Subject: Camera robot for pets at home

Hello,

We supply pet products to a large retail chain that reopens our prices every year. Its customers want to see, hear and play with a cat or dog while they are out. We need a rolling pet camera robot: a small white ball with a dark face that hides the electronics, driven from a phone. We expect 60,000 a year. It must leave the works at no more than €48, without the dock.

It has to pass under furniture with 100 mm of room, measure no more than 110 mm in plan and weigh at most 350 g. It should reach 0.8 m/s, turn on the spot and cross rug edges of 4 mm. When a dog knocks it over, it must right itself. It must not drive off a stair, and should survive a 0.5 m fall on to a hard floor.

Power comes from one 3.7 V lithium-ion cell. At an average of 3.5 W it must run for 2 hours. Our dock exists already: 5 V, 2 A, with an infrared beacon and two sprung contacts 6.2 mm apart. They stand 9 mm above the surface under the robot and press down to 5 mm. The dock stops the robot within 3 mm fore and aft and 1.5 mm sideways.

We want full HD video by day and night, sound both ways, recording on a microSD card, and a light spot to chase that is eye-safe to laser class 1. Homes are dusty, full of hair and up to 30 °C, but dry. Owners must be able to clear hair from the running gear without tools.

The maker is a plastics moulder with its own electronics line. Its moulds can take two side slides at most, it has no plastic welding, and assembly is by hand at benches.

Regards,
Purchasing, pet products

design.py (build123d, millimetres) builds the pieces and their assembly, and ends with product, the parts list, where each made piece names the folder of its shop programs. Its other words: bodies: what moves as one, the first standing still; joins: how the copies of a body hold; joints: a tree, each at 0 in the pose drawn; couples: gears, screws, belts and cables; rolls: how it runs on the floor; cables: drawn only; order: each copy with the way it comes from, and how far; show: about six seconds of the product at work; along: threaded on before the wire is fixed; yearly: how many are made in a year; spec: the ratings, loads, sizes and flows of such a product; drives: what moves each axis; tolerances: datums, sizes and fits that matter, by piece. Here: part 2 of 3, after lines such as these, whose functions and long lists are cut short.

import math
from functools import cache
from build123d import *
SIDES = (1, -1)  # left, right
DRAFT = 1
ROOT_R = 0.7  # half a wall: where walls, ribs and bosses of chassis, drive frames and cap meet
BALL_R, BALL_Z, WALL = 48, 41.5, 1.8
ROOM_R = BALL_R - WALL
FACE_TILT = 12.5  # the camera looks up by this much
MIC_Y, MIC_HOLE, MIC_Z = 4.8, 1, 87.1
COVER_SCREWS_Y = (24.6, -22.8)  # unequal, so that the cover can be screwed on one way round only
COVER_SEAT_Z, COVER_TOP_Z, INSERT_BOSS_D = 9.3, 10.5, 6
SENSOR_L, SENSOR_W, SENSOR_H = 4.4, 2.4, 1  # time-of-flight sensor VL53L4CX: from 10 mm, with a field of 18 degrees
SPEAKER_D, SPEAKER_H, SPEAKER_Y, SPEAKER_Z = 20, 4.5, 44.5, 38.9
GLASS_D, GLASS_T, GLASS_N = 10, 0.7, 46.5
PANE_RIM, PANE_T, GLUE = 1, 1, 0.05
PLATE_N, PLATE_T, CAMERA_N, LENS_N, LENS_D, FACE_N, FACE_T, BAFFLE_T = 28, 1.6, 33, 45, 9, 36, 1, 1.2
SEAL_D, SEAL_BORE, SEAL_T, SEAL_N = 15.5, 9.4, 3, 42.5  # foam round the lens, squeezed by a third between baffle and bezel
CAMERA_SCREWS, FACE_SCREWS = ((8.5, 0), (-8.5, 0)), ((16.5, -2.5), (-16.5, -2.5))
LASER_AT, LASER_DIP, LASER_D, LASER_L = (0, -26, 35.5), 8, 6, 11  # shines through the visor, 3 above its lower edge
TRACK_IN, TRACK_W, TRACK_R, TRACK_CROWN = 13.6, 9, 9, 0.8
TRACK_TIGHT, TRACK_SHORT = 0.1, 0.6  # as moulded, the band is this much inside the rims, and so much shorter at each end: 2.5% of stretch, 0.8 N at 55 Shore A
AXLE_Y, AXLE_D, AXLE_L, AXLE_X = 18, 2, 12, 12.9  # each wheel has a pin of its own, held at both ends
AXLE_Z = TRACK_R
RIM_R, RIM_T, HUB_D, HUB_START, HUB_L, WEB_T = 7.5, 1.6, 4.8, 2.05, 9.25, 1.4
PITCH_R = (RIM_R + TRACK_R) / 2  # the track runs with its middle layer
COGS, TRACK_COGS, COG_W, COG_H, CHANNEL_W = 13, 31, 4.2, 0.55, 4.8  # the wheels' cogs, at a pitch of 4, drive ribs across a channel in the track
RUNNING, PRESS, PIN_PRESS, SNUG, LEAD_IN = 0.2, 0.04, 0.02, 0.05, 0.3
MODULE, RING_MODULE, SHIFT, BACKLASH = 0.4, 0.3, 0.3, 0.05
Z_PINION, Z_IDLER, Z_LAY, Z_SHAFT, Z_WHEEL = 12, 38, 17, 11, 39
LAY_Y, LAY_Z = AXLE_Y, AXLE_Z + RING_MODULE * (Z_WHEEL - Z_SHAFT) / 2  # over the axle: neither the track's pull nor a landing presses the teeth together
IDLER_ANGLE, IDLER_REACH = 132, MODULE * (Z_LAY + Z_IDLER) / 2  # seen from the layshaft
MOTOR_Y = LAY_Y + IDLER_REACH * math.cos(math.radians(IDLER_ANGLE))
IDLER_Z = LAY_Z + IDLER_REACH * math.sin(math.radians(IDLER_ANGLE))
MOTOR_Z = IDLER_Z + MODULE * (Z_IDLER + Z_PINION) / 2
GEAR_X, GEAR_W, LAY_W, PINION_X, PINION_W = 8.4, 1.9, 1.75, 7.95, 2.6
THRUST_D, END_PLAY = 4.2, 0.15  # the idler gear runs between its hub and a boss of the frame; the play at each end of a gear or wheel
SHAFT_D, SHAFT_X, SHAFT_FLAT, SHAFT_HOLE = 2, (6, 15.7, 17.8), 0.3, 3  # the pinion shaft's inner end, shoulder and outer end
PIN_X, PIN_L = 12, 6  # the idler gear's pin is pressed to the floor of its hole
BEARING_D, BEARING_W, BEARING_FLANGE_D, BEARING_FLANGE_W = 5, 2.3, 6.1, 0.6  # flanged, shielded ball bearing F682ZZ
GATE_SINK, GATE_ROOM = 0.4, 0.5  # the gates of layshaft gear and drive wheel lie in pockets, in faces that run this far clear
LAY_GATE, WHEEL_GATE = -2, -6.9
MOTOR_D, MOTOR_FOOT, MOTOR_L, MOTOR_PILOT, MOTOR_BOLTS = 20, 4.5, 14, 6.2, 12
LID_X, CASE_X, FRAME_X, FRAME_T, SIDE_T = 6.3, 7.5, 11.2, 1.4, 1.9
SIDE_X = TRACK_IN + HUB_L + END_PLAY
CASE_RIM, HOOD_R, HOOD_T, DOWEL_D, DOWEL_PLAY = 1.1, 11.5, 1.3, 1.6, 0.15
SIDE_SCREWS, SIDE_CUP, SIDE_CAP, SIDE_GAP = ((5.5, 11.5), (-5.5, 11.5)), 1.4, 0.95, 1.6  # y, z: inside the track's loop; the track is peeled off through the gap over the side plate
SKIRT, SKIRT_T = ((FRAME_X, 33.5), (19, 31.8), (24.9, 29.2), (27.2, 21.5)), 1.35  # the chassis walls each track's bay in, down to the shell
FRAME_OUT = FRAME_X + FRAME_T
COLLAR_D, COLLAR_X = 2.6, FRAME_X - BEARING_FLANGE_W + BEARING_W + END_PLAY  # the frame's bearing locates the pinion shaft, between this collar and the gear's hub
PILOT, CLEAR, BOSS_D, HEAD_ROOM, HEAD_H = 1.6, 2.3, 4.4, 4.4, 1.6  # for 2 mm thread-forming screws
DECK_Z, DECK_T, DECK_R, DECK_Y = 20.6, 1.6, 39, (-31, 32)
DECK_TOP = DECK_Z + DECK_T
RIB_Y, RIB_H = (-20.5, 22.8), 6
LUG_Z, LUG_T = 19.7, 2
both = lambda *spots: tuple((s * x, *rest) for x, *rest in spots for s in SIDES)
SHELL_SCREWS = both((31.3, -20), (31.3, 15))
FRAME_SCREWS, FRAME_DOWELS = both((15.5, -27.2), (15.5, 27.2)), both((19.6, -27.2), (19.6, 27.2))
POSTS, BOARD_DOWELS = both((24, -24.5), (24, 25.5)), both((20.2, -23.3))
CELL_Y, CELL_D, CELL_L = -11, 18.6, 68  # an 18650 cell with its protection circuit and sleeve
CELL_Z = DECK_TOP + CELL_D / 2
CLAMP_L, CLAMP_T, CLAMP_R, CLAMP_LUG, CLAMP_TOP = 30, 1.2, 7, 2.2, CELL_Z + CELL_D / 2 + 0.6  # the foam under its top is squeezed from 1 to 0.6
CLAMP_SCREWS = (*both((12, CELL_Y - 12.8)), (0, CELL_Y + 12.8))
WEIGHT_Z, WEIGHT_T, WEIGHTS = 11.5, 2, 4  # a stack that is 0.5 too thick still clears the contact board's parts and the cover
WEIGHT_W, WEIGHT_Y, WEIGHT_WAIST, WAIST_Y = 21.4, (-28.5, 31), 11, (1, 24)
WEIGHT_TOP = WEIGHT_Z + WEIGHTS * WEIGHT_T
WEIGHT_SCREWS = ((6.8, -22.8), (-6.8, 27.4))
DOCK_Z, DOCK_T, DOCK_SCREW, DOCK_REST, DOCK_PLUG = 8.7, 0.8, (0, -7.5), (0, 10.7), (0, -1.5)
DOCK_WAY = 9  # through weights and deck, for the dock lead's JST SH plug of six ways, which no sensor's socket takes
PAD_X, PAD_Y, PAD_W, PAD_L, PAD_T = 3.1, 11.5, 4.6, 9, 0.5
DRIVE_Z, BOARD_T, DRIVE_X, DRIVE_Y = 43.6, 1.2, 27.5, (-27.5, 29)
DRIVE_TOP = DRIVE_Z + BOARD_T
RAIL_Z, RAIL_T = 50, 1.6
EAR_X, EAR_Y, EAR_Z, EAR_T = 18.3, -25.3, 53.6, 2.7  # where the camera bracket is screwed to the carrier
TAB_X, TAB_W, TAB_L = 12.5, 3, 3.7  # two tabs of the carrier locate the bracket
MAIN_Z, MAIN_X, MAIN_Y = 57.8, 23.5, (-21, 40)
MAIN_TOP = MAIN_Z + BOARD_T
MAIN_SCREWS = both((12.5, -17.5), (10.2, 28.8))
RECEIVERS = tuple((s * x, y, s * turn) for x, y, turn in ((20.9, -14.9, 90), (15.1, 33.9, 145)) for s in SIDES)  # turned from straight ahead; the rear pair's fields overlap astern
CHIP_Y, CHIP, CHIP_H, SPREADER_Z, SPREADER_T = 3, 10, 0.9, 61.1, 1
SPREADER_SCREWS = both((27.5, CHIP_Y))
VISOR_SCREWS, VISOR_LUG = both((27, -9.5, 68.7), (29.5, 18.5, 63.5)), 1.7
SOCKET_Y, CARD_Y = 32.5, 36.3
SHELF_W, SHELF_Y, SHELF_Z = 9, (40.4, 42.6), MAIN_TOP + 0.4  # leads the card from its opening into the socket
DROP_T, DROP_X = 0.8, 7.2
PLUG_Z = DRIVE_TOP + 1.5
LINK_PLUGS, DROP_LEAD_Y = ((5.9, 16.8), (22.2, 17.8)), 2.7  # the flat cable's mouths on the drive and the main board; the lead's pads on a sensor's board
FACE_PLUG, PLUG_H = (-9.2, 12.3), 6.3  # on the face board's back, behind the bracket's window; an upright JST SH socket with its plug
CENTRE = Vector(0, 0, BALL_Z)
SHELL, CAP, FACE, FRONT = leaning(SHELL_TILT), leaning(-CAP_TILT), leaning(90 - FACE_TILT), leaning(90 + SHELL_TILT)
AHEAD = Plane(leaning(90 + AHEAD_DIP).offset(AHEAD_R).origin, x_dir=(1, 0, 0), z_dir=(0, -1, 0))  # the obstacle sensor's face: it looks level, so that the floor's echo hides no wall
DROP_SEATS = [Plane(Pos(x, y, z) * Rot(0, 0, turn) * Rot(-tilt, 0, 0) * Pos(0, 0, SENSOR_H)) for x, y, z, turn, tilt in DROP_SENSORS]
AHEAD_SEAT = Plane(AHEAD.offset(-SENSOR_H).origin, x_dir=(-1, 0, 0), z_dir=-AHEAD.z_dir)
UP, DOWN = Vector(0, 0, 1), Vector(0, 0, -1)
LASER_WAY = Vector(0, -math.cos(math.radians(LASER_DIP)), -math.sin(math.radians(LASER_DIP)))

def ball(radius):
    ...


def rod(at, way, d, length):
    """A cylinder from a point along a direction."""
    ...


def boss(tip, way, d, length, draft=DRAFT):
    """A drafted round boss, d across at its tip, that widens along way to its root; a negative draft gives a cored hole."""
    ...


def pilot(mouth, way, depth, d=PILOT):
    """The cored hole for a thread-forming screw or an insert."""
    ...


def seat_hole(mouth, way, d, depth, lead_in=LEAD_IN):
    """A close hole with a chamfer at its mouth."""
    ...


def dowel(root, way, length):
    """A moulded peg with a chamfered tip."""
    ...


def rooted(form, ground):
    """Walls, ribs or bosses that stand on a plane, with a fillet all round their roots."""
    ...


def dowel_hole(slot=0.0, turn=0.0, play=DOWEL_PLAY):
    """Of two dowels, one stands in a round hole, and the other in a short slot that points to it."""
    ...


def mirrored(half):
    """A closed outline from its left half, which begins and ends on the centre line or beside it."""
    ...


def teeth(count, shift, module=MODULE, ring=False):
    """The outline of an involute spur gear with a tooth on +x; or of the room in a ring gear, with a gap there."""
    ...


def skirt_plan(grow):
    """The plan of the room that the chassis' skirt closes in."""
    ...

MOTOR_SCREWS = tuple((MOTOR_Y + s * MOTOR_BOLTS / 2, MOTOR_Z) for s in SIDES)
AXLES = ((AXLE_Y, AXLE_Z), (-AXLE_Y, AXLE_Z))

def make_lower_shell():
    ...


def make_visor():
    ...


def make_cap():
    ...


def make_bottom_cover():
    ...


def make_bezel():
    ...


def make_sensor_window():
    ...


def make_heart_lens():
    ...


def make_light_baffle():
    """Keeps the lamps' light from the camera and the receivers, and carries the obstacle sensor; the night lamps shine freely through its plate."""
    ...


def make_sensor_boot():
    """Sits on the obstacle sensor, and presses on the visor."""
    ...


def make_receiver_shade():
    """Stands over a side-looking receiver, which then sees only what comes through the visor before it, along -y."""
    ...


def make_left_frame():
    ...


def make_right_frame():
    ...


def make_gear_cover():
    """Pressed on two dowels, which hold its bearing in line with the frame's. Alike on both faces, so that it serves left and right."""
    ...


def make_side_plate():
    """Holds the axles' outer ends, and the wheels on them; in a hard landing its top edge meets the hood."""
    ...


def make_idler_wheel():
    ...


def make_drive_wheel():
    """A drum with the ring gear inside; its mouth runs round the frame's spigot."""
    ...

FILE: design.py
def make_track():
    """At its free length: it is drawn into the wheels by as much as they stretch it. It is thin and soft, so that it hardly minds which part of it is bent."""
    r, half, floor = RIM_R - TRACK_TIGHT, AXLE_Y - TRACK_SHORT, RIM_R + COG_H
    inner = [(floor, CHANNEL_W / 2 - 0.1), (r, CHANNEL_W / 2), (r, TRACK_W / 2)]
    with BuildPart() as track:
        with BuildLine() as path:
            for s in SIDES:
                Line((-half, s * r), (half, s * r))
                CenterArc((s * half, 0), r, -90 * s, 180)
        with BuildSketch(Plane.YZ.offset(half)):
            with BuildLine():
                Polyline((TRACK_R - TRACK_CROWN, -TRACK_W / 2), *((radius, -z) for radius, z in inner[::-1]), *inner, (TRACK_R - TRACK_CROWN, TRACK_W / 2))
                Line((TRACK_R, -1.5), (TRACK_R, 1.5))
                for s in SIDES:
                    TangentArc((TRACK_R, s * 1.5), (TRACK_R - TRACK_CROWN, s * TRACK_W / 2), tangent=(0, s))
            make_face()
        sweep(path=path.line)
        bend = math.pi * PITCH_R / 2
        for k in range(TRACK_COGS // 2 + 1):  # the ribs, from the rear end round to the front
            run = (k + 0.5) * 4 * (half + bend) / TRACK_COGS
            straight = min(max(run - bend, 0), 2 * half)
            with BuildSketch():
                with Locations(*(Location((half - straight, 0), s * math.degrees((run - straight) / PITCH_R)) for s in SIDES)):
                    Polygon((r + 0.1, -0.5), (floor + 0.2, -0.8), (floor + 0.2, 0.8), (r + 0.1, 0.5), align=None)
            extrude(amount=CHANNEL_W / 2 + 0.1, both=True)
    return track.part


def d_bore(length):
    """A press fit on a 2 mm shaft with a flat, chamfered where the shaft enters, at the top."""
    with BuildPart() as bore:
        add(seat_hole((0, 0, length), DOWN, SHAFT_D - PRESS, length, 0.2))
        with Locations((SHAFT_D / 2 - SHAFT_FLAT + 1, 0, 0)):
            Box(2, 4, 2 * length, mode=Mode.SUBTRACT)
    return bore.part


def make_motor_pinion():
    with BuildPart() as pinion:
        extrude(teeth(Z_PINION, SHIFT), amount=PINION_W)
        add(d_bore(PINION_W), mode=Mode.SUBTRACT)
    return pinion.part


def make_idler_gear():
    with BuildPart() as gear:
        extrude(teeth(Z_IDLER, -SHIFT), amount=GEAR_W)
        add(rod((0, 0, 0), DOWN, THRUST_D, GEAR_X - CASE_X - END_PLAY))
        Hole((AXLE_D + RUNNING) / 2)
    return gear.part


LAY_X, HUB_X = CASE_X + BEARING_FLANGE_W + GATE_ROOM, FRAME_X - BEARING_FLANGE_W - END_PLAY  # the layshaft gear's free face, and the end of its hub
FLAT_L = HUB_X - SHAFT_X[0]  # the layshaft gear is pressed on up to the end of the flat


def make_layshaft_gear():
    with BuildPart() as gear:
        extrude(teeth(Z_LAY, SHIFT), amount=LAY_W)
        add(rod((0, 0, 0), UP, 3, HUB_X - LAY_X))
        add(d_bore(HUB_X - LAY_X), mode=Mode.SUBTRACT)
        add(boss((LAY_GATE, 0, GATE_SINK), DOWN, 1, GATE_SINK, 10), mode=Mode.SUBTRACT)  # the gate lies sunk in the free face, clear of the cover's bearing
    return gear.part


def make_pinion_shaft():
    start, shoulder, end = (x - SHAFT_X[0] for x in SHAFT_X)
    with BuildPart() as shaft:
        add(rod((0, 0, start), UP, SHAFT_D, shoulder))
        chamfer(shaft.edges().sort_by(Axis.Z)[0], LEAD_IN)
        add(rod((0, 0, shoulder), DOWN, COLLAR_D, SHAFT_X[1] - COLLAR_X))
        with BuildSketch(Plane.XY.offset(shoulder)):
            add(teeth(Z_SHAFT, SHIFT, RING_MODULE))
        extrude(amount=end - shoulder)
        with Locations((SHAFT_D / 2 - SHAFT_FLAT + 1, 0, FLAT_L / 2)):
            Box(2, 2, FLAT_L, mode=Mode.SUBTRACT)
    return shaft.part


# ---------------------------------------------------------------- Chassis and carrier
def lug_plane(x, y, lift):
    return Plane(Vector(x, y, LUG_Z) + SHELL.z_dir * lift, z_dir=SHELL.z_dir)


def make_chassis():
    top, underside = Plane.XY.offset(DECK_TOP), Plane((0, 0, DECK_Z), z_dir=DOWN)
    with BuildPart() as bays:
        with BuildSketch(Plane.XY.offset(DECK_Z)):
            add(skirt_plan(0))
        extrude(amount=17, dir=DOWN, taper=-0.55)
        fillet(bays.edges().group_by(Axis.Z)[-1], ROOT_R)
    with BuildPart() as skirt:
        with BuildSketch(Plane.XY.offset(DECK_Z)):
            add(skirt_plan(SKIRT_T))
        add(rooted(extrude(amount=17, dir=DOWN, taper=0.55, mode=Mode.PRIVATE), underside))
        add(bays.part, mode=Mode.SUBTRACT)
        with BuildSketch(Plane.XY.offset(DECK_Z)):
            Rectangle(2 * FRAME_X, 90)
        extrude(amount=17, dir=DOWN, taper=-DRAFT, mode=Mode.SUBTRACT)
        add(ball(ROOM_R - 0.3), mode=Mode.INTERSECT)
        hem = skirt.faces().filter_by(GeomType.SPHERE).edges()
        fillet(hem.filter_by(lambda edge: bays.part.distance_to(edge @ 0.5) < 0.01), ROOT_R / 2)  # the hem ends in no feather edge
    with BuildPart() as ribs:
        for spots, size, height in (
                (both((8, CELL_Y), (22, CELL_Y)), (1.3, CELL_D + 1.6), RIB_H),  # the cell's saddles
                (both((CELL_L / 2 + 1.05, CELL_Y)), (1.6, 8), RIB_H),  # its end stops, with two braces each
                (both(*((CELL_L / 2 + 2.4, CELL_Y + s * 2.2) for s in SIDES)), (3.4, 1.4), RIB_H),
                ([(0, y) for y in RIB_Y], (56, 1.3), RIB_H),  # two ribs across carry the deck's load out to the lugs
                ([(0, LASER_AT[1] - ahead) for ahead in (1.3, 4.2)], (LASER_D + 2.4, 1.4), LASER_AT[2] - DECK_TOP - 1.6)):
            with BuildSketch(top):
                with Locations(*spots):
                    Rectangle(*size)
            extrude(amount=height, taper=DRAFT)
    with BuildPart() as saddles:
        add(rooted(ribs.part, top))
        add(rod((-CELL_L / 2, CELL_Y, CELL_Z + 0.05), (1, 0, 0), CELL_D + 0.1, CELL_L), mode=Mode.SUBTRACT)
        add(rod(LASER_AT, LASER_WAY, LASER_D + GLUE, LASER_L), mode=Mode.SUBTRACT)
    with BuildSketch() as deck:
        Circle(DECK_R)
        with Locations((0, sum(DECK_Y) / 2)):
            Rectangle(2 * DECK_R, DECK_Y[1] - DECK_Y[0], mode=Mode.INTERSECT)
        add(skirt_plan(SKIRT_T + ROOT_R + 0.1) - Rectangle(2 * FRAME_X, 90, mode=Mode.PRIVATE))
        with Locations(*SHELL_SCREWS):
            Circle(3.3)
        with Locations(*both((CELL_L / 2, CELL_Y))):
            RectangleRounded(8.6, 8, 1.5)
        with Locations(*both((15.7, MOTOR_Y))):  # the motors come up through these
            RectangleRounded(22.8, MOTOR_D + 1, 1, mode=Mode.SUBTRACT)
        with Locations((0, -3)):  # ways for the leads from below, which their plugs pass
            RectangleRounded(DOCK_WAY, 4, 1, mode=Mode.SUBTRACT)
        with Locations(*both((31.4, 1))):
            RectangleRounded(4, 8, 1, mode=Mode.SUBTRACT)
    *tied, free = (boss((x, y, CELL_Z), DOWN, BOSS_D, CELL_Z - DECK_TOP, 0.6) for x, y in CLAMP_SCREWS)
    posts = [boss((x, y, DRIVE_Z), DOWN, 4.6, DRIVE_Z - DECK_TOP, 1.5) for x, y in POSTS]
    hangers = [boss((0, y, COVER_TOP_Z), UP, INSERT_BOSS_D, DECK_Z - COVER_TOP_Z, 0.6) for y in COVER_SCREWS_Y]
    hangers += [boss((*at, DOCK_Z + DOCK_T), UP, d, DECK_Z - DOCK_Z - DOCK_T, draft) for at, d, draft in ((DOCK_SCREW, BOSS_D, 0.6), (DOCK_REST, 2.4, DRAFT))]
    with BuildPart() as chassis:
        with BuildSketch(Plane.XY.offset(DECK_Z)):
            Rectangle(2 * BALL_R, 2 * BALL_R)
        extrude(amount=DECK_T)
        add([skirt.part, saddles.part, rooted(hangers, underside)])
        add(rooted([free, *posts, boss((0, COVER_SCREWS_Y[0], DECK_TOP + RIB_H), DOWN, 5.4, RIB_H)], top))
        extrude(deck.sketch, amount=DRIVE_Z + 1, dir=UP, mode=Mode.INTERSECT)
        with BuildSketch(top):  # the clamp's front bosses are tied to the rib
            with Locations(*((x, y + 2.6) for x, y in CLAMP_SCREWS[:2])):
                Rectangle(1.3, 2)
        extrude(amount=RIB_H, taper=DRAFT)
        add([*tied, *(dowel((x, y, DECK_Z), DOWN, 2) for x, y in FRAME_DOWELS)])
        # Lugs that lie square to the shell's bosses
        add([rod((x, y - 0.4, DECK_TOP), DOWN, 5.8, 5).split(lug_plane(x, y, 0), Keep.TOP) for x, y in SHELL_SCREWS])
        add([rod((x, y - 0.5, DECK_Z), UP, 4.8, 4).split(lug_plane(x, y, LUG_T), Keep.TOP) for x, y in SHELL_SCREWS], mode=Mode.SUBTRACT)
        with BuildSketch(Plane.XY.offset(DECK_Z - 3)):
            with Locations(*((x, y - 0.25) for x, y in SHELL_SCREWS)):
                SlotOverall(CLEAR + 0.5, CLEAR, rotation=90)
        extrude(amount=6, mode=Mode.SUBTRACT)
        with BuildSketch(top):  # beside each front post a rib, whose dowel locates the drive board and the carrier
            for peg, post in zip(BOARD_DOWELS, POSTS):
                SlotCenterPoint((Vector(peg) + Vector(post)) / 2, peg, DOWEL_D + 0.6)
        extrude(amount=DRIVE_Z - DECK_TOP, taper=0.55)
        add([dowel((*peg, DRIVE_Z), UP, BOARD_T + 1.5) for peg in BOARD_DOWELS])
        with BuildSketch(Plane.XY.offset(DECK_Z)):  # ribs that seat the weights and set the drives apart
            with Locations(*((0, y) for _, y in WEIGHT_SCREWS)):
                Rectangle(2 * FRAME_X - 0.1, 1.2)
        extrude(amount=WEIGHT_TOP - DECK_Z)
        add([form for x, y in WEIGHT_SCREWS for form in (boss((x, y, WEIGHT_TOP), UP, BOSS_D, DECK_Z - WEIGHT_TOP), boss((x, y, DECK_TOP + 3.6), DOWN, BOSS_D, 3.6))])
        add([*(pilot((x, y, CELL_Z), DOWN, 8) for x, y in CLAMP_SCREWS),
             *(pilot((x, y, DRIVE_Z), DOWN, 6.2) for x, y in POSTS),
             *(pilot((x, y, WEIGHT_TOP), UP, 5.1) for x, y in WEIGHT_SCREWS),
             *(pilot((0, y, COVER_TOP_Z), UP, 4.2, 2.96) for y in COVER_SCREWS_Y),
             pilot((*DOCK_SCREW, DOCK_Z + DOCK_T), UP, 5.9),
             *(rod((x, y, DECK_Z), UP, CLEAR, DECK_T) for x, y in FRAME_SCREWS)], mode=Mode.SUBTRACT)
        # The tall bosses are cored from behind
        add([*(boss((x, y, DECK_Z - ROOT_R), UP, 3.44, DRIVE_Z - DECK_Z + ROOT_R - 7.6, -1.5) for x, y in POSTS),
             *(boss((0, y, COVER_TOP_Z + 5.5), UP, 2.6, DECK_TOP + RIB_H - COVER_TOP_Z - 5, 0.8) for y in COVER_SCREWS_Y),
             boss((*DOCK_SCREW, DECK_TOP), DOWN, 2.2, 5.5, -DRAFT)], mode=Mode.SUBTRACT)
    return chassis.part


def clamp_arch(wall):
    """The room under the cell clamp, with a wall round it."""
    with BuildPart() as arch:
        with BuildSketch(Plane.YZ):
            with Locations((CELL_Y, CELL_Z)):
                RectangleRounded(CELL_D + 0.4 + 2 * wall, 2 * (CLAMP_TOP - CELL_Z + wall), CLAMP_R + wall)
        extrude(amount=CLAMP_L, both=True)
    return arch.part


def make_cell_clamp():
    """An arch over the cell, screwed to the chassis on both sides: it takes the cell's weight in a fall, and the board above takes none."""
    with BuildPart() as clamp:
        add(clamp_arch(CLAMP_T))
        with BuildSketch(Plane.XY.offset(CELL_Z)):
            Rectangle(CLAMP_L, 60)
        extrude(amount=15, taper=DRAFT, mode=Mode.INTERSECT)
        with BuildSketch(Plane.XY.offset(CELL_Z)):
            for x, y in CLAMP_SCREWS:
                SlotCenterPoint((x, y + math.copysign(2, CELL_Y - y)), (x, y), BOSS_D + 1)
            with Locations(*CLAMP_SCREWS):
                Circle(CLEAR / 2, mode=Mode.SUBTRACT)
        extrude(amount=CLAMP_LUG)
        add(clamp_arch(0), mode=Mode.SUBTRACT)
    return clamp.part


def make_camera_bracket():
    """Built in the face's frame; the faces of its ears stand upright in the robot."""
    upright_at = lambda y: Plane(FACE.to_local_coords(Vector(0, y, 0)), z_dir=FACE.to_local_coords(CENTRE + Vector(0, -1, 0)))
    ear, tilt = FACE.to_local_coords(Vector(EAR_X, EAR_Y - EAR_T / 2, EAR_Z)), math.radians(FACE_TILT)
    with BuildPart() as ears:
        for u, v in both((ear.X, ear.Y)):
            add(rod((u, v, PLATE_N - 2), UP, 5, 6))
        split(bisect_by=upright_at(EAR_Y), keep=Keep.TOP)
        split(bisect_by=upright_at(EAR_Y - EAR_T), keep=Keep.BOTTOM)
    with BuildPart() as bracket:
        with BuildSketch(Plane.XY.offset(PLATE_N)):
            Polygon(*mirrored([(14, -8.5), (19.2, -5.5), (19.2, ear.Y), (17.5, ear.Y + 3), (17.5, 17), (14, 24)]), align=None)
            fillet(vertices(), 1.5)
            with Locations((0, FACE_PLUG[1])):  # the face board's plug and the camera's flat cable pass here
                RectangleRounded(29.5, 8.4, 1.5, mode=Mode.SUBTRACT)
            for s, play in zip(SIDES, (2 * SNUG, 0.5)):
                with Locations((s * TAB_X, (RAIL_Z + RAIL_T / 2 - BALL_Z) / math.cos(tilt) - (PLATE_N + PLATE_T / 2) * math.tan(tilt))):
                    Rectangle(TAB_W + play, RAIL_T / math.cos(tilt) + PLATE_T * math.tan(tilt) + 2 * SNUG, mode=Mode.SUBTRACT)
        extrude(amount=PLATE_T)
        add(ears.part)
        with BuildSketch(Plane.XY.offset(PLATE_N - 2)):
            with Locations(*both((ear.X, ear.Y))):
                SlotOverall(CLEAR + 0.5, CLEAR, rotation=90)
        extrude(amount=6, mode=Mode.SUBTRACT)
        for spots, n, depth in ((CAMERA_SCREWS, CAMERA_N, 5), (FACE_SCREWS, FACE_N, 6.5)):
            for u, v in spots:
                add(boss((u, v, n), DOWN, BOSS_D, n - PLATE_N - PLATE_T))
                add(pilot((u, v, n), DOWN, depth), mode=Mode.SUBTRACT)
    return bracket.part


def make_carrier():
    """Stands on the drive board, and carries the camera bracket, the main board and the visor."""
    top = RAIL_Z + RAIL_T
    with BuildPart() as carrier:
        with BuildSketch(Plane.XY.offset(RAIL_Z)):
            Polygon(*mirrored([(SHELF_W / 2, SHELF_Y[1]), (7, 33.5), (20, 33.5), (27, 29.5), (32.7, 21), (32.7, 15), (30.5, 12), (30.5, -20), (27.6, -28), (21.2, -28), (21.2, EAR_Y)]), align=None)
            Polygon(*mirrored([(19.5, 26.2), (19.5, 22), (23.5, 19), (23.5, -12), (9.8, -14.5), (9.8, EAR_Y + 3)]), align=None, mode=Mode.SUBTRACT)
            with Locations(*both((TAB_X, EAR_Y))):
                Polygon(*mirrored([(TAB_W / 2 - 0.5, -TAB_L), (TAB_W / 2, 0.6 - TAB_L), (TAB_W / 2, 1)]), align=None)
        extrude(amount=RAIL_T)
        with BuildSketch(Plane.XY.offset(top)):
            with Locations((0, sum(SHELF_Y) / 2)):
                Rectangle(SHELF_W, SHELF_Y[1] - SHELF_Y[0])
        extrude(amount=SHELF_Z - top, taper=0.6)
        chamfer(edges().group_by(Axis.Z)[-1].sort_by(Axis.Y)[-1], 1.2)
        for (x, y), slot in zip(BOARD_DOWELS, (0, 0.4)):
            add(boss((x, y, DRIVE_TOP), UP, DOWEL_D + 2, RAIL_Z - DRIVE_TOP))
            with BuildSketch(Plane.XY.offset(DRIVE_TOP)):
                with Locations((x, y)):
                    add(dowel_hole(slot))
            extrude(amount=2.8, mode=Mode.SUBTRACT)
        with BuildSketch(Plane.XZ.offset(-EAR_Y)):
            with Locations(*both((EAR_X, EAR_Z))):
                Circle(BOSS_D / 2)
                Rectangle(BOSS_D, EAR_Z - top, align=(Align.CENTER, Align.MAX))
        extrude(amount=-7)
        for x, z in both((EAR_X, EAR_Z)):
            add(pilot((x, EAR_Y, z), (0, 1, 0), 5.9), mode=Mode.SUBTRACT)
        for x, y in POSTS:
            add(boss((x, y, DRIVE_TOP), UP, HEAD_ROOM + 1.8, RAIL_Z - DRIVE_TOP))
            add(boss((x, y, DRIVE_TOP + 1.4), UP, HEAD_ROOM, top - DRIVE_TOP), mode=Mode.SUBTRACT)
            add(rod((x, y, DRIVE_TOP), UP, CLEAR, 2), mode=Mode.SUBTRACT)
        for x, y, z in (*((*at, MAIN_Z) for at in MAIN_SCREWS), *((*at, SPREADER_Z) for at in SPREADER_SCREWS), *VISOR_SCREWS):
            add(boss((x, y, z), DOWN, BOSS_D, z - top))
            add(pilot((x, y, z), DOWN, 5.7), mode=Mode.SUBTRACT)
            if z - RAIL_Z > 9:
                add(boss((x, y, RAIL_Z), UP, 2.4, z - RAIL_Z - 7, -DRAFT), mode=Mode.SUBTRACT)
        back = SPEAKER_Y - SPEAKER_H + 0.1
        with BuildSketch(Plane.XY.offset(RAIL_Z)):  # a finger behind the speaker
            Polygon(*mirrored([(4, back), (4, back - 1.6), (0.7, back - 1.6), (0.7, back - 5)]), align=None)
        extrude(amount=SPEAKER_Z - RAIL_Z, taper=0.6)
    return carrier.part


# ---------------------------------------------------------------- Stampings and pads
def weight_outline():
    """Corners (x, y, radius) of a righting weight; its waist passes between the gear cases."""
    w, waist = WEIGHT_W / 2, WEIGHT_WAIST / 2
    half = [(w, WEIGHT_Y[0], 2), (w, WAIST_Y[0], 1), (waist, WAIST_Y[0], 1), (waist, WAIST_Y[1], 1), (w, WAIST_Y[1], 1), (w, WEIGHT_Y[1], 2)]
    return half + [(-x, y, r) for x, y, r in half[::-1]]


WEIGHT_HOLES = (*((at, CLEAR) for at in WEIGHT_SCREWS), *(((0, y), INSERT_BOSS_D + 0.6) for y in COVER_SCREWS_Y), (DOCK_REST, 3.2))
WEIGHT_WINDOW = [(s * DOCK_WAY / 2, y, 1) for s, y in ((-1, -10.5), (1, -10.5), (1, 0.3), (-1, 0.3))]
SPREADER_OUTLINE = [(s * x, s * y, r) for s in SIDES for x, y, r in ((22, -10, 2), (24.5, -3.5, 1), (31, -3.5, 2), (31, 3.5, 2), (24.5, 3.5, 1), (22, 10, 2))]
PAD_OUTLINE = [(sx * PAD_W / 2, sy * PAD_L / 2, 1) for sx, sy in ((-1, -1), (1, -1), (1, 1), (-1, 1))]
CELL_PAD, THERMAL_PAD = (26, 5, 1), (CHIP, CHIP, 1.5)


def rounded(corners):
    """An outline through corners (x, y, radius)."""
    with BuildSketch() as outline:
        Polygon(*(c[:2] for c in corners), align=None)
        for x, y, radius in corners:
            fillet(outline.vertices().sort_by_distance((x, y))[0], radius)
    return outline.sketch


def make_weight():
    with BuildPart() as weight:
        with BuildSketch():
            add(rounded(weight_outline()))
            add(rounded(WEIGHT_WINDOW), mode=Mode.SUBTRACT)
            for at, d in WEIGHT_HOLES:
                with Locations(at):
                    Circle(d / 2, mode=Mode.SUBTRACT)
        extrude(amount=WEIGHT_T)
    return weight.part


def make_heat_spreader():
    with BuildPart() as spreader:
        extrude(rounded(SPREADER_OUTLINE), amount=SPREADER_T)
        with Locations(*((x, 0) for x, _ in SPREADER_SCREWS)):
            Hole(CLEAR / 2)
    return spreader.part


def make_charging_pad():
    with BuildPart() as pad:
        extrude(rounded(PAD_OUTLINE), amount=PAD_T)
    return pad.part


def soft_pad(length, width, thickness):
    with BuildPart() as pad:
        with BuildSketch():
            RectangleRounded(length, width, 1)
        extrude(amount=thickness)
    return pad.part


def make_light_seal():
    with BuildPart() as seal:
        Cylinder(SEAL_D / 2, SEAL_T, align=(Align.CENTER, Align.CENTER, Align.MIN))
        Hole(SEAL_BORE / 2)
    return seal.part


def make_cell_pad():
    return soft_pad(*CELL_PAD)


def make_thermal_pad():
    return soft_pad(*THERMAL_PAD)


# ---------------------------------------------------------------- Circuit boards, bare
def outlined(half, radius=1):
    return [(x, y, radius) for x, y in mirrored(half)]


DRIVE_OUTLINE = outlined([(DRIVE_X, DRIVE_Y[0]), (DRIVE_X, DRIVE_Y[1])], 3)
MAIN_OUTLINE = outlined([(MAIN_X, MAIN_Y[0]), (MAIN_X, 20), (22.2, 22), (22.2, 32), (11, MAIN_Y[1])], 2)  # a driver passes it to the carrier's screws

FACE_OUTLINE = outlined([(13, -12), (20, -6), (22.3, 6), (21, 13), (8, 19.5)], 2)
DOCK_OUTLINE = outlined([(10.8, -11), (10.8, 3.5), (6.1, 3.5), (6.1, 16.6)])
DROP_OUTLINE = outlined([(4.5, -2.2), (DROP_X, -1.2), (DROP_X, 4.4)])


def face_outline():
    return rounded(FACE_OUTLINE)


def bare_board(outline, thickness, holes=()):
    with BuildPart() as board:
        with BuildSketch():
            add(rounded(outline))
            for at, d in holes:
                with Locations(at):
                    Circle(d / 2, mode=Mode.SUBTRACT)
        extrude(amount=thickness)
    return board.part


BOARD_HOLE = 2.2
DRIVE_HOLES = [*((at, BOARD_HOLE) for at in POSTS), *((at, DOWEL_D + RUNNING) for at in BOARD_DOWELS)]
FACE_HOLES = [*((at, BOARD_HOLE) for at in FACE_SCREWS), ((0, 0), LENS_D + 0.8)]


def make_drive_board():
    return bare_board(DRIVE_OUTLINE, BOARD_T, DRIVE_HOLES)


def make_main_board():
    return bare_board(MAIN_OUTLINE, BOARD_T, [(at, BOARD_HOLE) for at in MAIN_SCREWS])


def make_face_board():
    return bare_board(FACE_OUTLINE, FACE_T, FACE_HOLES)


def make_contact_board():
    return bare_board(DOCK_OUTLINE, DOCK_T, [(DOCK_SCREW, BOARD_HOLE)])


def make_drop_sensor_board():
    return bare_board(DROP_OUTLINE, DROP_T)


# ---------------------------------------------------------------- Bought parts
def turned(*profile):
    """A round part from its half section (radius, z)."""
    with BuildPart() as part:
        with BuildSketch(Plane.XZ):
            Polygon(*profile, align=None)
        revolve(axis=Axis.Z)
    return part.part


def make_motor_stator():
    """Foot with the Hall sensors, bearing tube and nine wound teeth."""
    with BuildPart() as stator:
        add(turned((1.05, -1), (MOTOR_PILOT / 2, -1), (MOTOR_PILOT / 2, 0), (MOTOR_D / 2 - 0.5, 0), (MOTOR_D / 2 - 0.5, MOTOR_FOOT), (3, MOTOR_FOOT), (3, MOTOR_L - 1.4), (1.05, MOTOR_L - 1.4)))
        with BuildSketch(Plane.XY.offset(MOTOR_FOOT + 1.2)):
            Circle(7.5)
            with PolarLocations(6.2, 9):
                Rectangle(3.4, 0.9, mode=Mode.SUBTRACT)
            Circle(2.9, mode=Mode.SUBTRACT)
        extrude(amount=6)
        for s in SIDES:
            add(rod((s * MOTOR_BOLTS / 2, 0, 0), UP, 2, MOTOR_FOOT), mode=Mode.SUBTRACT)
    return stator.part


def make_motor_rotor():
    """Bell with its magnets, and the shaft; the pinion is pressed on up to the end of its flat."""
    r, shaft, start, tip = MOTOR_D / 2, SHAFT_D / 2, MOTOR_FOOT + 0.4, PINION_X - 0.2 - FRAME_OUT
    with BuildPart() as rotor:
        add(turned((0, tip), (shaft - 0.2, tip), (shaft, tip + 0.2), (shaft, MOTOR_L - 1.3), (7.75, MOTOR_L - 1.3), (7.75, start), (r, start), (r, MOTOR_L - 0.8), (r - 0.8, MOTOR_L), (0, MOTOR_L)))
        with Locations((shaft - SHAFT_FLAT, 0, tip)):
            Box(1, 2, PINION_W + 0.2, align=(Align.MIN, Align.CENTER, Align.MIN), mode=Mode.SUBTRACT)
    return rotor.part


def make_bearing_outer():
    r, flange = BEARING_D / 2, BEARING_FLANGE_D / 2
    return turned((1.55, 0), (flange, 0), (flange, BEARING_FLANGE_W), (r, BEARING_FLANGE_W), (r, BEARING_W), (1.55, BEARING_W))


def make_bearing_inner():
    return turned((SHAFT_D / 2, 0), (1.5, 0), (1.5, BEARING_W), (SHAFT_D / 2, BEARING_W))


def make_pin(length):
    r = AXLE_D / 2
    return turned((0, 0), (r - 0.2, 0), (r, LEAD_IN), (r, length - LEAD_IN), (r - 0.2, length), (0, length))


def make_screw(length, tapping=True):
    """A 2 mm pan head screw with a cross recess."""
    head, point = (1.9, (0.2, 1.6)) if tapping else (2, (0.75, 0.25))
    with BuildPart() as screw:
        add(turned((0, -length), (point[0], -length), (1, point[1] - length), (1, 0), (head, 0), (head, 0.8), (1.25, HEAD_H), (0, HEAD_H)))
        with BuildSketch(Plane.XY.offset(HEAD_H)):
            Rectangle(2, 0.5)
            Rectangle(0.5, 2)
        extrude(amount=-0.9, mode=Mode.SUBTRACT)
    return screw.part


def make_insert():
    return turned((1, -3), (1.5, -3), (1.5, 0), (1, 0))


def make_cell():
    r = CELL_D / 2
    return turned((0, 0), (r - 0.5, 0), (r, 0.5), (r, CELL_L - 0.5), (r - 0.5, CELL_L), (0, CELL_L))


def make_camera():
    """Sensor board, lens holder and lens."""
    front, r = LENS_N - CAMERA_N, LENS_D / 2
    with BuildPart() as camera:
        with BuildSketch():
            RectangleRounded(22, 13, 1)
            with Locations(*CAMERA_SCREWS):
                Circle(BOARD_HOLE / 2, mode=Mode.SUBTRACT)
        extrude(amount=1)
        with Locations((0, 0, 1.8)):
            Box(10.5, 10.5, 1.6)
        add(turned((0, 1), (r, 1), (r, front), (3.5, front), (3.4, front - 0.15), (2.2, front - 0.15), (2.1, front - 0.3), (0.7, front - 0.3), (0.5, front - 0.5), (0, front - 0.35)))
    return camera.part


def make_lens_window():
    return turned((0, 0), (GLASS_D / 2, 0), (GLASS_D / 2, GLASS_T), (0, GLASS_T))


def make_laser():
    r = LASER_D / 2
    return turned((0, 0), (r, 0), (r, LASER_L), (1, LASER_L), (1, LASER_L - 1), (0, LASER_L - 1))


def make_speaker():
    r = SPEAKER_D / 2
    return turned((0, 1.2), (r - 0.9, 0.6), (r - 0.9, 0), (r, 0), (r, 2.4), (6, 2.8), (6, SPEAKER_H), (0, SPEAKER_H))


def make_microphone():
    return turned((0, 0.3), (1.2, 0.3), (1.2, 0), (2.5, 0), (2.5, 2.4), (0, 2.4))


def block(length, width, height):
    with BuildPart() as part:
        Box(length, width, height, align=(Align.CENTER, Align.CENTER, Align.MIN))
    return part.part


def make_card_socket():
    """Takes a microSD card, 11 x 15, and grips it with its contact springs."""
    with BuildPart() as socket:
        add(block(13.8, 15, 1.7))
        with Locations((0, CARD_Y - SOCKET_Y, 0.8)):
            Box(11.2, 15, 0.67, mode=Mode.SUBTRACT)
    return socket.part


def make_memory_card():
    """microSD: 0.7 thick, and 1 at the ridge for the fingernail."""
    with BuildPart() as card:
        add(block(11, 15, 0.7))
        with Locations((0, 7.5, 0)):
            Box(11, 1.7, 1, align=(Align.CENTER, Align.MAX, Align.MIN))
    return card.part


# ---------------------------------------------------------------- Places
def facing(at, way):
    return Plane(at, z_dir=way).location


def on_axle(s, x, y, z, turn=0, way=1):
    """On side s, with z outward (or inward) and x turned from the robot's y toward its z."""
    return Plane((s * x, y, z), x_dir=(0, 1, 0), z_dir=(s * way, 0, 0)).location * Rot(0, 0, s * way * turn)


def meshed(turn, toward, count, mate):
    """How the mate, which lies in the direction toward, is turned so that the teeth mesh."""
    return toward + 180 - 180 / mate - (turn - toward) * count / mate


LAY_TURN = 90 - 90 * Z_WHEEL / Z_SHAFT
IDLER_TURN = meshed(LAY_TURN, IDLER_ANGLE, Z_LAY, Z_IDLER)
PINION_TURN = meshed(IDLER_TURN, 90, Z_IDLER, Z_PINION)
BEARINGS = [on_axle(s, x, LAY_Y, LAY_Z, way=way) for s in SIDES for x, way in ((FRAME_X - BEARING_FLANGE_W, 1), (CASE_X + BEARING_FLANGE_W, -1))]

if __name__ == "__main__":
    short, long = make_screw(6), make_screw(8)
    assembly = Compound(children=[
        Location() * make_chassis(),  # Chassis-1
        Location() * make_lower_shell(),  # Lower shell-1
        Location() * make_visor(),  # Visor-1
        Location() * make_cap(),  # Cap-1
        Location() * make_bottom_cover(),  # Bottom cover-1
        FACE.location * make_bezel(),  # Lens bezel-1
        FACE.offset(GLASS_N).location * make_lens_window(),  # Lens window-1
        FACE.location * make_sensor_window(),  # Sensor window-1
        FRONT.location * make_heart_lens(),  # Heart lens-1
        Location() * make_left_frame(),  # Left drive frame-1
        Location() * make_right_frame(),  # Right drive frame-1
        *[Plane.YZ.offset(x).location * make_gear_cover() for x in (LID_X, -CASE_X)],  # Gear cover
        *[Plane((s * SIDE_X, 0, 0), x_dir=(0, s, 0), z_dir=(s, 0, 0)).location * make_side_plate() for s in SIDES],  # Side plate
        *[on_axle(s, FRAME_OUT, MOTOR_Y, MOTOR_Z) * make_motor_stator() for s in SIDES],  # Motor stator
        *[on_axle(s, FRAME_OUT, MOTOR_Y, MOTOR_Z, PINION_TURN) * make_motor_rotor() for s in SIDES],  # Motor rotor
        *[on_axle(s, PINION_X, MOTOR_Y, MOTOR_Z, PINION_TURN) * make_motor_pinion() for s in SIDES],  # Motor pinion
        *[on_axle(s, GEAR_X, MOTOR_Y, IDLER_Z, IDLER_TURN) * make_idler_gear() for s in SIDES],  # Idler gear
        *[on_axle(s, PIN_X - PIN_L, MOTOR_Y, IDLER_Z) * make_pin(PIN_L) for s in SIDES],  # Gear pin
        *[on_axle(s, LAY_X, LAY_Y, LAY_Z, LAY_TURN) * make_layshaft_gear() for s in SIDES],  # Layshaft gear
        *[on_axle(s, SHAFT_X[0], LAY_Y, LAY_Z, LAY_TURN) * make_pinion_shaft() for s in SIDES],  # Pinion shaft
        *[place * make_bearing_outer() for place in BEARINGS],  # Bearing outer ring
        *[place * make_bearing_inner() for place in BEARINGS],  # Bearing inner ring
        *[on_axle(s, AXLE_X, y, z) * make_pin(AXLE_L) for s in SIDES for y, z in AXLES],  # Axle
        *[on_axle(s, TRACK_IN, AXLE_Y, AXLE_Z) * make_drive_wheel() for s in SIDES],  # Drive wheel
        *[on_axle(s, TRACK_IN, -AXLE_Y, AXLE_Z) * make_idler_wheel() for s in SIDES],  # Idler wheel
        *[on_axle(s, TRACK_IN + TRACK_W / 2, 0, AXLE_Z) * make_track() for s in SIDES],  # Track
        *[Pos(0, 0, WEIGHT_Z + k * WEIGHT_T) * make_weight() for k in range(WEIGHTS)],  # Righting weight
        Pos(0, 0, DOCK_Z) * make_contact_board(),  # Contact board-1
        *[Pos(s * PAD_X, PAD_Y, DOCK_Z - PAD_T) * make_charging_pad() for s in SIDES],  # Charging pad
        *[seat.location * make_drop_sensor_board() for seat in DROP_SEATS],  # Drop sensor board
        AHEAD_SEAT.location * make_drop_sensor_board(),  # Obstacle sensor board-1
        AHEAD.offset(-SENSOR_H).location * make_sensor_boot(),  # Sensor boot-1
        facing((-CELL_L / 2, CELL_Y, CELL_Z), (1, 0, 0)) * make_cell(),  # Battery-1
        Location() * make_cell_clamp(),  # Cell clamp-1
        Pos(0, CELL_Y, CLAMP_TOP - CELL_PAD[2]) * make_cell_pad(),  # Cell pad-1
        facing(LASER_AT, LASER_WAY) * make_laser(),  # Laser-1
        facing((0, SPEAKER_Y, SPEAKER_Z), (0, -1, 0)) * make_speaker(),  # Speaker-1
        Pos(0, 0, DRIVE_Z) * make_drive_board(),  # Drive board-1
        Location() * make_carrier(),  # Sensor carrier-1
        FACE.location * make_camera_bracket(),  # Camera bracket-1
        FACE.offset(CAMERA_N).location * make_camera(),  # Camera-1
        FACE.offset(FACE_N).location * make_face_board(),  # Face board-1
        FACE.location * make_light_baffle(),  # Light baffle-1
        FACE.offset(SEAL_N).location * make_light_seal(),  # Light seal-1
        FACE.location * Pos(0, 20, PLATE_N - 0.3) * block(26, 6, 0.3),  # Antenna-1
        Pos(0, 0, MAIN_Z) * make_main_board(),  # Main board-1
        Pos(0, CHIP_Y, MAIN_TOP) * block(CHIP, CHIP, CHIP_H),  # Processor-1
        Pos(0, CHIP_Y, MAIN_TOP + CHIP_H) * make_thermal_pad(),  # Thermal pad-1
        Pos(0, CHIP_Y, SPREADER_Z) * make_heat_spreader(),  # Heat spreader-1
        *[Location((x, y, MAIN_TOP), (0, 0, turn)) * make_receiver_shade() for x, y, turn in RECEIVERS],  # Receiver shade
        Pos(0, SOCKET_Y, MAIN_TOP) * make_card_socket(),  # Card socket-1
        Pos(0, CARD_Y, MAIN_TOP + 0.45) * make_memory_card(),  # Memory card-1
        facing((0, MIC_Y - 1.5, MIC_Z), DOWN) * make_microphone(),  # Microphone-1
        *[on_axle(s, LID_X, y, z, way=-1) * make_screw(10, False) for s in SIDES for y, z in MOTOR_SCREWS],  # Motor screw with thread lock
        *[on_axle(s, SIDE_X + SIDE_T - HEAD_H - 0.1, y, z) * long for s in SIDES for y, z in SIDE_SCREWS],  # Side plate screw
        *[Pos(x, y, DECK_TOP) * short for x, y in FRAME_SCREWS],  # Frame screw
        *[facing((x, y, WEIGHT_Z), DOWN) * make_screw(12) for x, y in WEIGHT_SCREWS],  # Weight screw
        facing((*DOCK_SCREW, DOCK_Z), DOWN) * short,  # Contact screw-1
        *[lug_plane(x, y, LUG_T).location * long for x, y in SHELL_SCREWS],  # Shell screw
        *[Pos(x, y, CELL_Z + CLAMP_LUG) * long for x, y in CLAMP_SCREWS],  # Clamp screw
        *[Pos(x, y, DRIVE_TOP + 1.4) * long for x, y in POSTS],  # Carrier screw
        *[facing((s * EAR_X, EAR_Y - EAR_T, EAR_Z), (0, -1, 0)) * long for s in SIDES],  # Bracket screw
        *[FACE.location * Pos(u, v, CAMERA_N + 1) * short for u, v in CAMERA_SCREWS],  # Camera screw
        *[FACE.location * Pos(u, v, FACE_N + FACE_T + BAFFLE_T) * long for u, v in FACE_SCREWS],  # Face screw
        *[Pos(x, y, MAIN_TOP) * short for x, y in MAIN_SCREWS],  # Board screw
        *[Pos(x, y, SPREADER_Z + SPREADER_T) * short for x, y in SPREADER_SCREWS],  # Spreader screw
        *[Pos(x, y, z + VISOR_LUG) * short for x, y, z in VISOR_SCREWS],  # Visor screw
        *[facing((0, y, COVER_TOP_Z), DOWN) * make_insert() for y in COVER_SCREWS_Y],  # Insert
        *[facing((0, y, COVER_SEAT_Z), DOWN) * make_screw(4, False) for y in COVER_SCREWS_Y],  # Cover screw with nylon patch
    ])


def copies(name, *numbers):
    return [f"{name}-{k}" for k in numbers]


def made(folder, material, finish):
    return {"folder": folder, "material": material, "finish": finish}


def bought(name, finish, material, grams, **more):
    return {"bought": name, "finish": finish, "material": material, "grams": grams, **more}


def lead(d, finish, start, heading, *rest):
    """A cable from a point and heading, through points, to a point and heading."""
    *between, end, arrival = rest
    points = [Vector(p) for p in (start, *between, end)]
    ways = [Vector(heading), *((b - p).normalized() + (p - a).normalized() for a, p, b in zip(points, points[1:], points[2:])), Vector(arrival)]
    return {"d": d, "finish": finish, "through": [["body", [round(v, 2) for v in p], [round(v, 3) for v in w.normalized()]] for p, w in zip(points, ways)]}


def pair(apart, d, *course):
    """A red and a black lead side by side, each shifted to one side of the course."""
    start, heading, *points, arrival = course
    return [lead(d, f"{colour} rubber", Vector(start) + shift, heading, *(Vector(p) + shift for p in points), arrival) for colour, s in zip(("red", "black"), SIDES) for shift in [Vector(apart) * (s * d / 2)]]


def drive_steps(s, side, k):
    """A drive is built and tried on the bench, as a unit."""
    out, inward, a, b = [s, 0, 0], [-s, 0, 0], 2 * k - 1, 2 * k
    put = lambda names, way, travel=20: {"put": names, "from": way, "travel": travel}
    return {"group": f"{side} drive", "steps": [
        {"put": [f"{side.title()} drive frame-1"]},
        put([f"Bearing outer ring-{a}", f"Bearing inner ring-{a}"], inward),
        put([f"Gear pin-{k}"], inward),
        put([f"Pinion shaft-{k}"], out),
        put([f"Layshaft gear-{k}"], inward),
        put([f"Idler gear-{k}"], inward),
        {"group": f"{side} motor", "steps": [{"put": [f"Motor stator-{k}", f"Motor rotor-{k}"]}, put([f"Motor pinion-{k}"], inward)]},
        put([f"@{side} motor"], out),
        {"group": f"{side} gear cover", "steps": [{"put": [f"Gear cover-{k}"]}, put([f"Bearing outer ring-{b}", f"Bearing inner ring-{b}"], out)]},
        put([f"@{side} gear cover"], inward),
        put(copies("Motor screw with thread lock", a, b), inward),
        put(copies("Axle", a, b), out),
        put([f"Drive wheel-{k}", f"Idler wheel-{k}"], out),
        put([f"Side plate-{k}"], out),
        put(copies("Side plate screw", a, b), out),
        {"put": [f"Track-{k}"], "in_place": "wound"}]}  # an endless band, stretched over the side plate on to both wheels, as the owner does it too


def step(names, way, travel=30):
    return {"put": [names] if isinstance(names, str) else names, "from": [round(v, 4) for v in way], "travel": travel}


DRIVES = ((1, "left", 1), (-1, "right", 2))
WHITE, DARK, BLACK = "#eeeeee plastic", "#0b0b0d plastic", "#1b1b1b plastic"
MOTOR = "brushless outrunner motor 1506, 3.7 V, 2000 rpm/V, 1 A, with Hall sensor encoder, two ball bearings and a 2 mm D-shaft"
BEARING = "flanged ball bearing F682ZZ 2 x 5 x 2.3"
SEAT_BAND = [-0.02, 0.06]
SHORT_SCREWS = ("Frame screw", "Contact screw", "Camera screw", "Board screw", "Spreader screw", "Visor screw")
TOP_SPEED = 1000  # mm/s of the track: 5,800 rpm at the motor
sensor_lead = lambda seat: (seat.from_local_coords((0, DROP_LEAD_Y, DROP_T)), seat.z_dir)
on_drive_board = lambda s, y: ((s * DRIVE_X, y, PLUG_Z), (-s, 0, 0))

product = {
    "name": "Rolling pet camera robot on two tracks, for indoors",
    "yearly": 60000,
    "pieces": {
        "Chassis": made("chassis", "PC-ABS", BLACK),
        "Lower shell": made("lower_shell", "PC-ABS", WHITE),
        "Visor": made("visor", "PC", DARK),  # a dark grade that passes infrared and the laser's red
        "Cap": made("cap", "PC-ABS", WHITE),
        "Bottom cover": made("bottom_cover", "PC-ABS", WHITE),
        "Lens bezel": made("bezel", "PC-ABS", BLACK),
        "Sensor window": made("sensor_window", "PC", DARK),
        "Heart lens": made("heart_lens", "PC", "#9cecfb plastic"),
        "Light baffle": made("light_baffle", "ABS", BLACK),
        "Sensor boot": made("sensor_boot", "rubber EPDM", "black rubber"),
        "Receiver shade": made("receiver_shade", "ABS", BLACK),
        "Cell clamp": made("cell_clamp", "PC-ABS", BLACK),
        "Sensor carrier": made("carrier", "ABS", BLACK),
        "Camera bracket": made("camera_bracket", "ABS", BLACK),
        "Left drive frame": made("left_frame", "PA6-GF30", BLACK),
        "Right drive frame": made("right_frame", "PA6-GF30", BLACK),
        "Gear cover": made("gear_cover", "PA6-GF30", BLACK),
        "Side plate": made("side_plate", "PA6-GF30", BLACK),
        "Motor pinion": made("motor_pinion", "acetal (POM)", "white plastic"),
        "Idler gear": made("idler_gear", "PA6", "#e6dfc8 plastic"),
        "Layshaft gear": made("layshaft_gear", "acetal (POM)", "white plastic"),
        "Pinion shaft": made("pinion_shaft", "brass C360", "brass"),
        "Drive wheel": made("drive_wheel", "acetal (POM)", BLACK),
        "Idler wheel": made("idler_wheel", "acetal (POM)", BLACK),
        "Track": made("track", "rubber EPDM", "black rubber"),
        "Righting weight": made("weight", "steel DC01", "zinc steel"),  # they bring the centre of mass 8 under the ball's centre, so that it rights itself
        "Heat spreader": made("heat_spreader", "aluminium 5052-H32", "aluminium"),
        "Charging pad": made("charging_pad", "brass C260", "gold"),
        "Light seal": made("light_seal", "foam", "black foam"),
        "Cell pad": made("cell_pad", "foam", "black foam"),
        "Thermal pad": made("thermal_pad", "rubber", "#8fa3b8 rubber"),  # a tacky gap filler, free of silicone, which would fog the optics
        "Drive board": made("drive_board", "FR4", "green"),
        "Main board": made("main_board", "FR4", "green"),
        "Face board": made("face_board", "FR4", "black"),
        "Contact board": made("contact_board", "FR4", "black"),
        **{name: made("drop_sensor_board", "FR4", "black") for name in ("Drop sensor board", "Obstacle sensor board")},
        "Motor stator": bought(MOTOR, "dark grey paint", "aluminium", 10, threads=[{"male": False, "d": 2, "pitch": 0.4, "from": [s * MOTOR_BOLTS / 2, 0, 0], "to": [s * MOTOR_BOLTS / 2, 0, MOTOR_FOOT]} for s in SIDES]),
        "Motor rotor": bought(MOTOR, "steel", "steel", 7),
        "Bearing outer ring": bought(BEARING, "steel", "steel", 0.15),
        "Bearing inner ring": bought(BEARING, "steel", "steel", 0.05),
        "Battery": bought("lithium-ion battery, one 18650 cell, 3.7 V 2.5 Ah, with protection circuit, thermistor and lead", "#2f6fc4 plastic", "steel", 48),
        "Camera": bought("camera module 1920 x 1080, 118 degree lens, with flat cable", "#161618 plastic", "ABS", 4),
        "Lens window": bought("glass window 10 x 0.7, coated", "#101016 glass", "glass", 0.14),
        "Laser": bought("red laser diode module 6 x 11, 3 V, class 1", "brass", "brass", 1.6),
        "Speaker": bought("speaker 20 mm, 8 ohm 1 W, with adhesive gasket", "blackened steel", "steel", 3.5),
        "Microphone": bought("electret microphone 4 mm in an adhesive rubber boot", "black rubber", "ABS", 0.3),
        "Antenna": bought("self-adhesive flexible Wi-Fi antenna 2.4 and 5 GHz, with coaxial lead", "#7a4a16 plastic", "PET", 0.4),
        "Processor": bought("camera processor QFN-88, two cores 1 GHz with neural unit and memory, 0.9 W", "black plastic", "epoxy", 0.3),
        "Card socket": bought("microSD card socket", "steel", "stainless steel 304", 0.5),
        "Memory card": bought("microSD memory card 16 GB", "black plastic", "epoxy", 0.25),
        "Axle": bought("ground and hardened pin 2 x 12", "steel", "stainless steel 420", 0.3),
        "Gear pin": bought("knurled pin 2 x 6, ground, with a straight knurl at one end", "steel", "stainless steel 304", 0.15),  # the knurl, 2.15 over its ridges, is drawn plain
        "Insert": {"bought": "INSERT M2x3"},
        "Motor screw with thread lock": {"bought": "ISO7045 M2x10"},
        "Cover screw with nylon patch": {"bought": "ISO7045 M2x4"},
        "Weight screw": {"bought": "TAPPING 2x12"},
        **{name: {"bought": "TAPPING 2x8"} for name in ("Side plate screw", "Shell screw", "Clamp screw", "Carrier screw", "Bracket screw", "Face screw")},
        **{name: {"bought": "TAPPING 2x6"} for name in SHORT_SCREWS},
    },
    "bodies": {"body": ["Chassis-1"], **{f"{side} {name}": parts for _, side, k in DRIVES for name, parts in (
        ("drive wheel", [f"Drive wheel-{k}"]),
        ("idler wheel", [f"Idler wheel-{k}"]),
        ("layshaft", [f"Pinion shaft-{k}", f"Layshaft gear-{k}", *copies("Bearing inner ring", 2 * k - 1, 2 * k)]),
        ("idler gear", [f"Idler gear-{k}"]),
        ("rotor", [f"Motor rotor-{k}", f"Motor pinion-{k}"]))}},
    "joins": [
        *(join for _, side, k in DRIVES for frame in [f"{side.title()} drive frame-1"] for join in (
            *([part, frame, "press"] for part in (f"Gear pin-{k}", f"Gear cover-{k}", f"Bearing outer ring-{2 * k - 1}", *copies("Axle", 2 * k - 1, 2 * k))),
            [f"Bearing outer ring-{2 * k}", f"Gear cover-{k}", "press"],
            [f"Motor pinion-{k}", f"Motor rotor-{k}", "press"],
            [f"Layshaft gear-{k}", f"Pinion shaft-{k}", "press"],
            [f"Insert-{k}", "Chassis-1", "press"],  # knurled, and melted into its boss
            [f"Charging pad-{k}", "Contact board-1", "solder"])),
        ["Cap-1", "Visor-1", "snap"],
        *([part, "Visor-1", "glue"] for part in ("Lens bezel-1", "Sensor window-1", "Heart lens-1")),
        ["Lens window-1", "Lens bezel-1", "glue"],
        # Speaker, sensor boards, boot, shades, foam, antenna and microphone stick by adhesive tape
        *([part, "Lower shell-1", "glue"] for part in ("Speaker-1", *copies("Drop sensor board", 1, 2, 3))),
        ["Laser-1", "Chassis-1", "glue"],
        ["Obstacle sensor board-1", "Light baffle-1", "glue"],
        ["Sensor boot-1", "Obstacle sensor board-1", "glue"],
        *([part, "Main board-1", "glue"] for part in copies("Receiver shade", 1, 2, 3, 4)),
        ["Cell pad-1", "Cell clamp-1", "glue"],
        ["Light seal-1", "Light baffle-1", "glue"],
        ["Antenna-1", "Camera bracket-1", "glue"],
        ["Microphone-1", "Cap-1", "glue"],
        ["Thermal pad-1", "Processor-1", "glue"],  # it sticks by its own tack, and the spreader squeezes it by a fifth
        ["Processor-1", "Main board-1", "solder"],
        ["Card socket-1", "Main board-1", "solder"],
        ["Memory card-1", "Card socket-1", "press"],  # held by the socket's push-push latch and contact springs
    ],
    "joints": [{"name": f"{side} {name}", "type": "hinge", "on": "body", "moves": f"{side} {name}", "at": [s * x, y, z], "axis": [1, 0, 0]} for s, side, _ in DRIVES for name, x, y, z in (
        ("drive wheel", TRACK_IN + TRACK_W / 2, AXLE_Y, AXLE_Z),
        ("idler wheel", TRACK_IN + TRACK_W / 2, -AXLE_Y, AXLE_Z),
        ("layshaft", GEAR_X + GEAR_W / 2, LAY_Y, LAY_Z),
        ("idler gear", GEAR_X + GEAR_W / 2, MOTOR_Y, IDLER_Z),
        ("rotor", FRAME_OUT + MOTOR_L / 2, MOTOR_Y, MOTOR_Z))],
    "couples": [couple for _, side, k in DRIVES for couple in (
        {"follows": f"{side} idler wheel", "drive": f"{side} drive wheel", "between": [f"Idler wheel-{k}", f"Drive wheel-{k}"], "belt": f"Track-{k}"},
        {"follows": f"{side} layshaft", "drive": f"{side} drive wheel", "ratio": Z_WHEEL / Z_SHAFT, "between": [f"Pinion shaft-{k}", f"Drive wheel-{k}"]},
        {"follows": f"{side} idler gear", "drive": f"{side} layshaft", "ratio": -Z_LAY / Z_IDLER, "between": [f"Idler gear-{k}", f"Layshaft gear-{k}"]},
        {"follows": f"{side} rotor", "drive": f"{side} idler gear", "ratio": -Z_IDLER / Z_PINION, "between": [f"Motor pinion-{k}", f"Idler gear-{k}"]})],
    # The motors give 4.8 N mm an ampere: through the gears, at 85%, rated is 0.59 A and peak 0.98 A. A turn on the spot, on a grip of 1, takes 11 N mm a side.
    "drives": [{"joint": f"{side} drive wheel", "by": [f"Motor stator-{k}", f"Motor rotor-{k}"], "rated": 0.012, "peak": 0.02, "speed": round(math.degrees(TOP_SPEED / PITCH_R)), "brake": False} for _, side, k in DRIVES],
    # The tracks, not the wheels, lie on the floor, and it steers by running them at different speeds
    "rolls": {"along": [0, -1, 0], "wheels": [[f"{side} {wheel} wheel", f"{wheel.title()} wheel-{k}"] for _, side, k in DRIVES for wheel in ("drive", "idler")]},
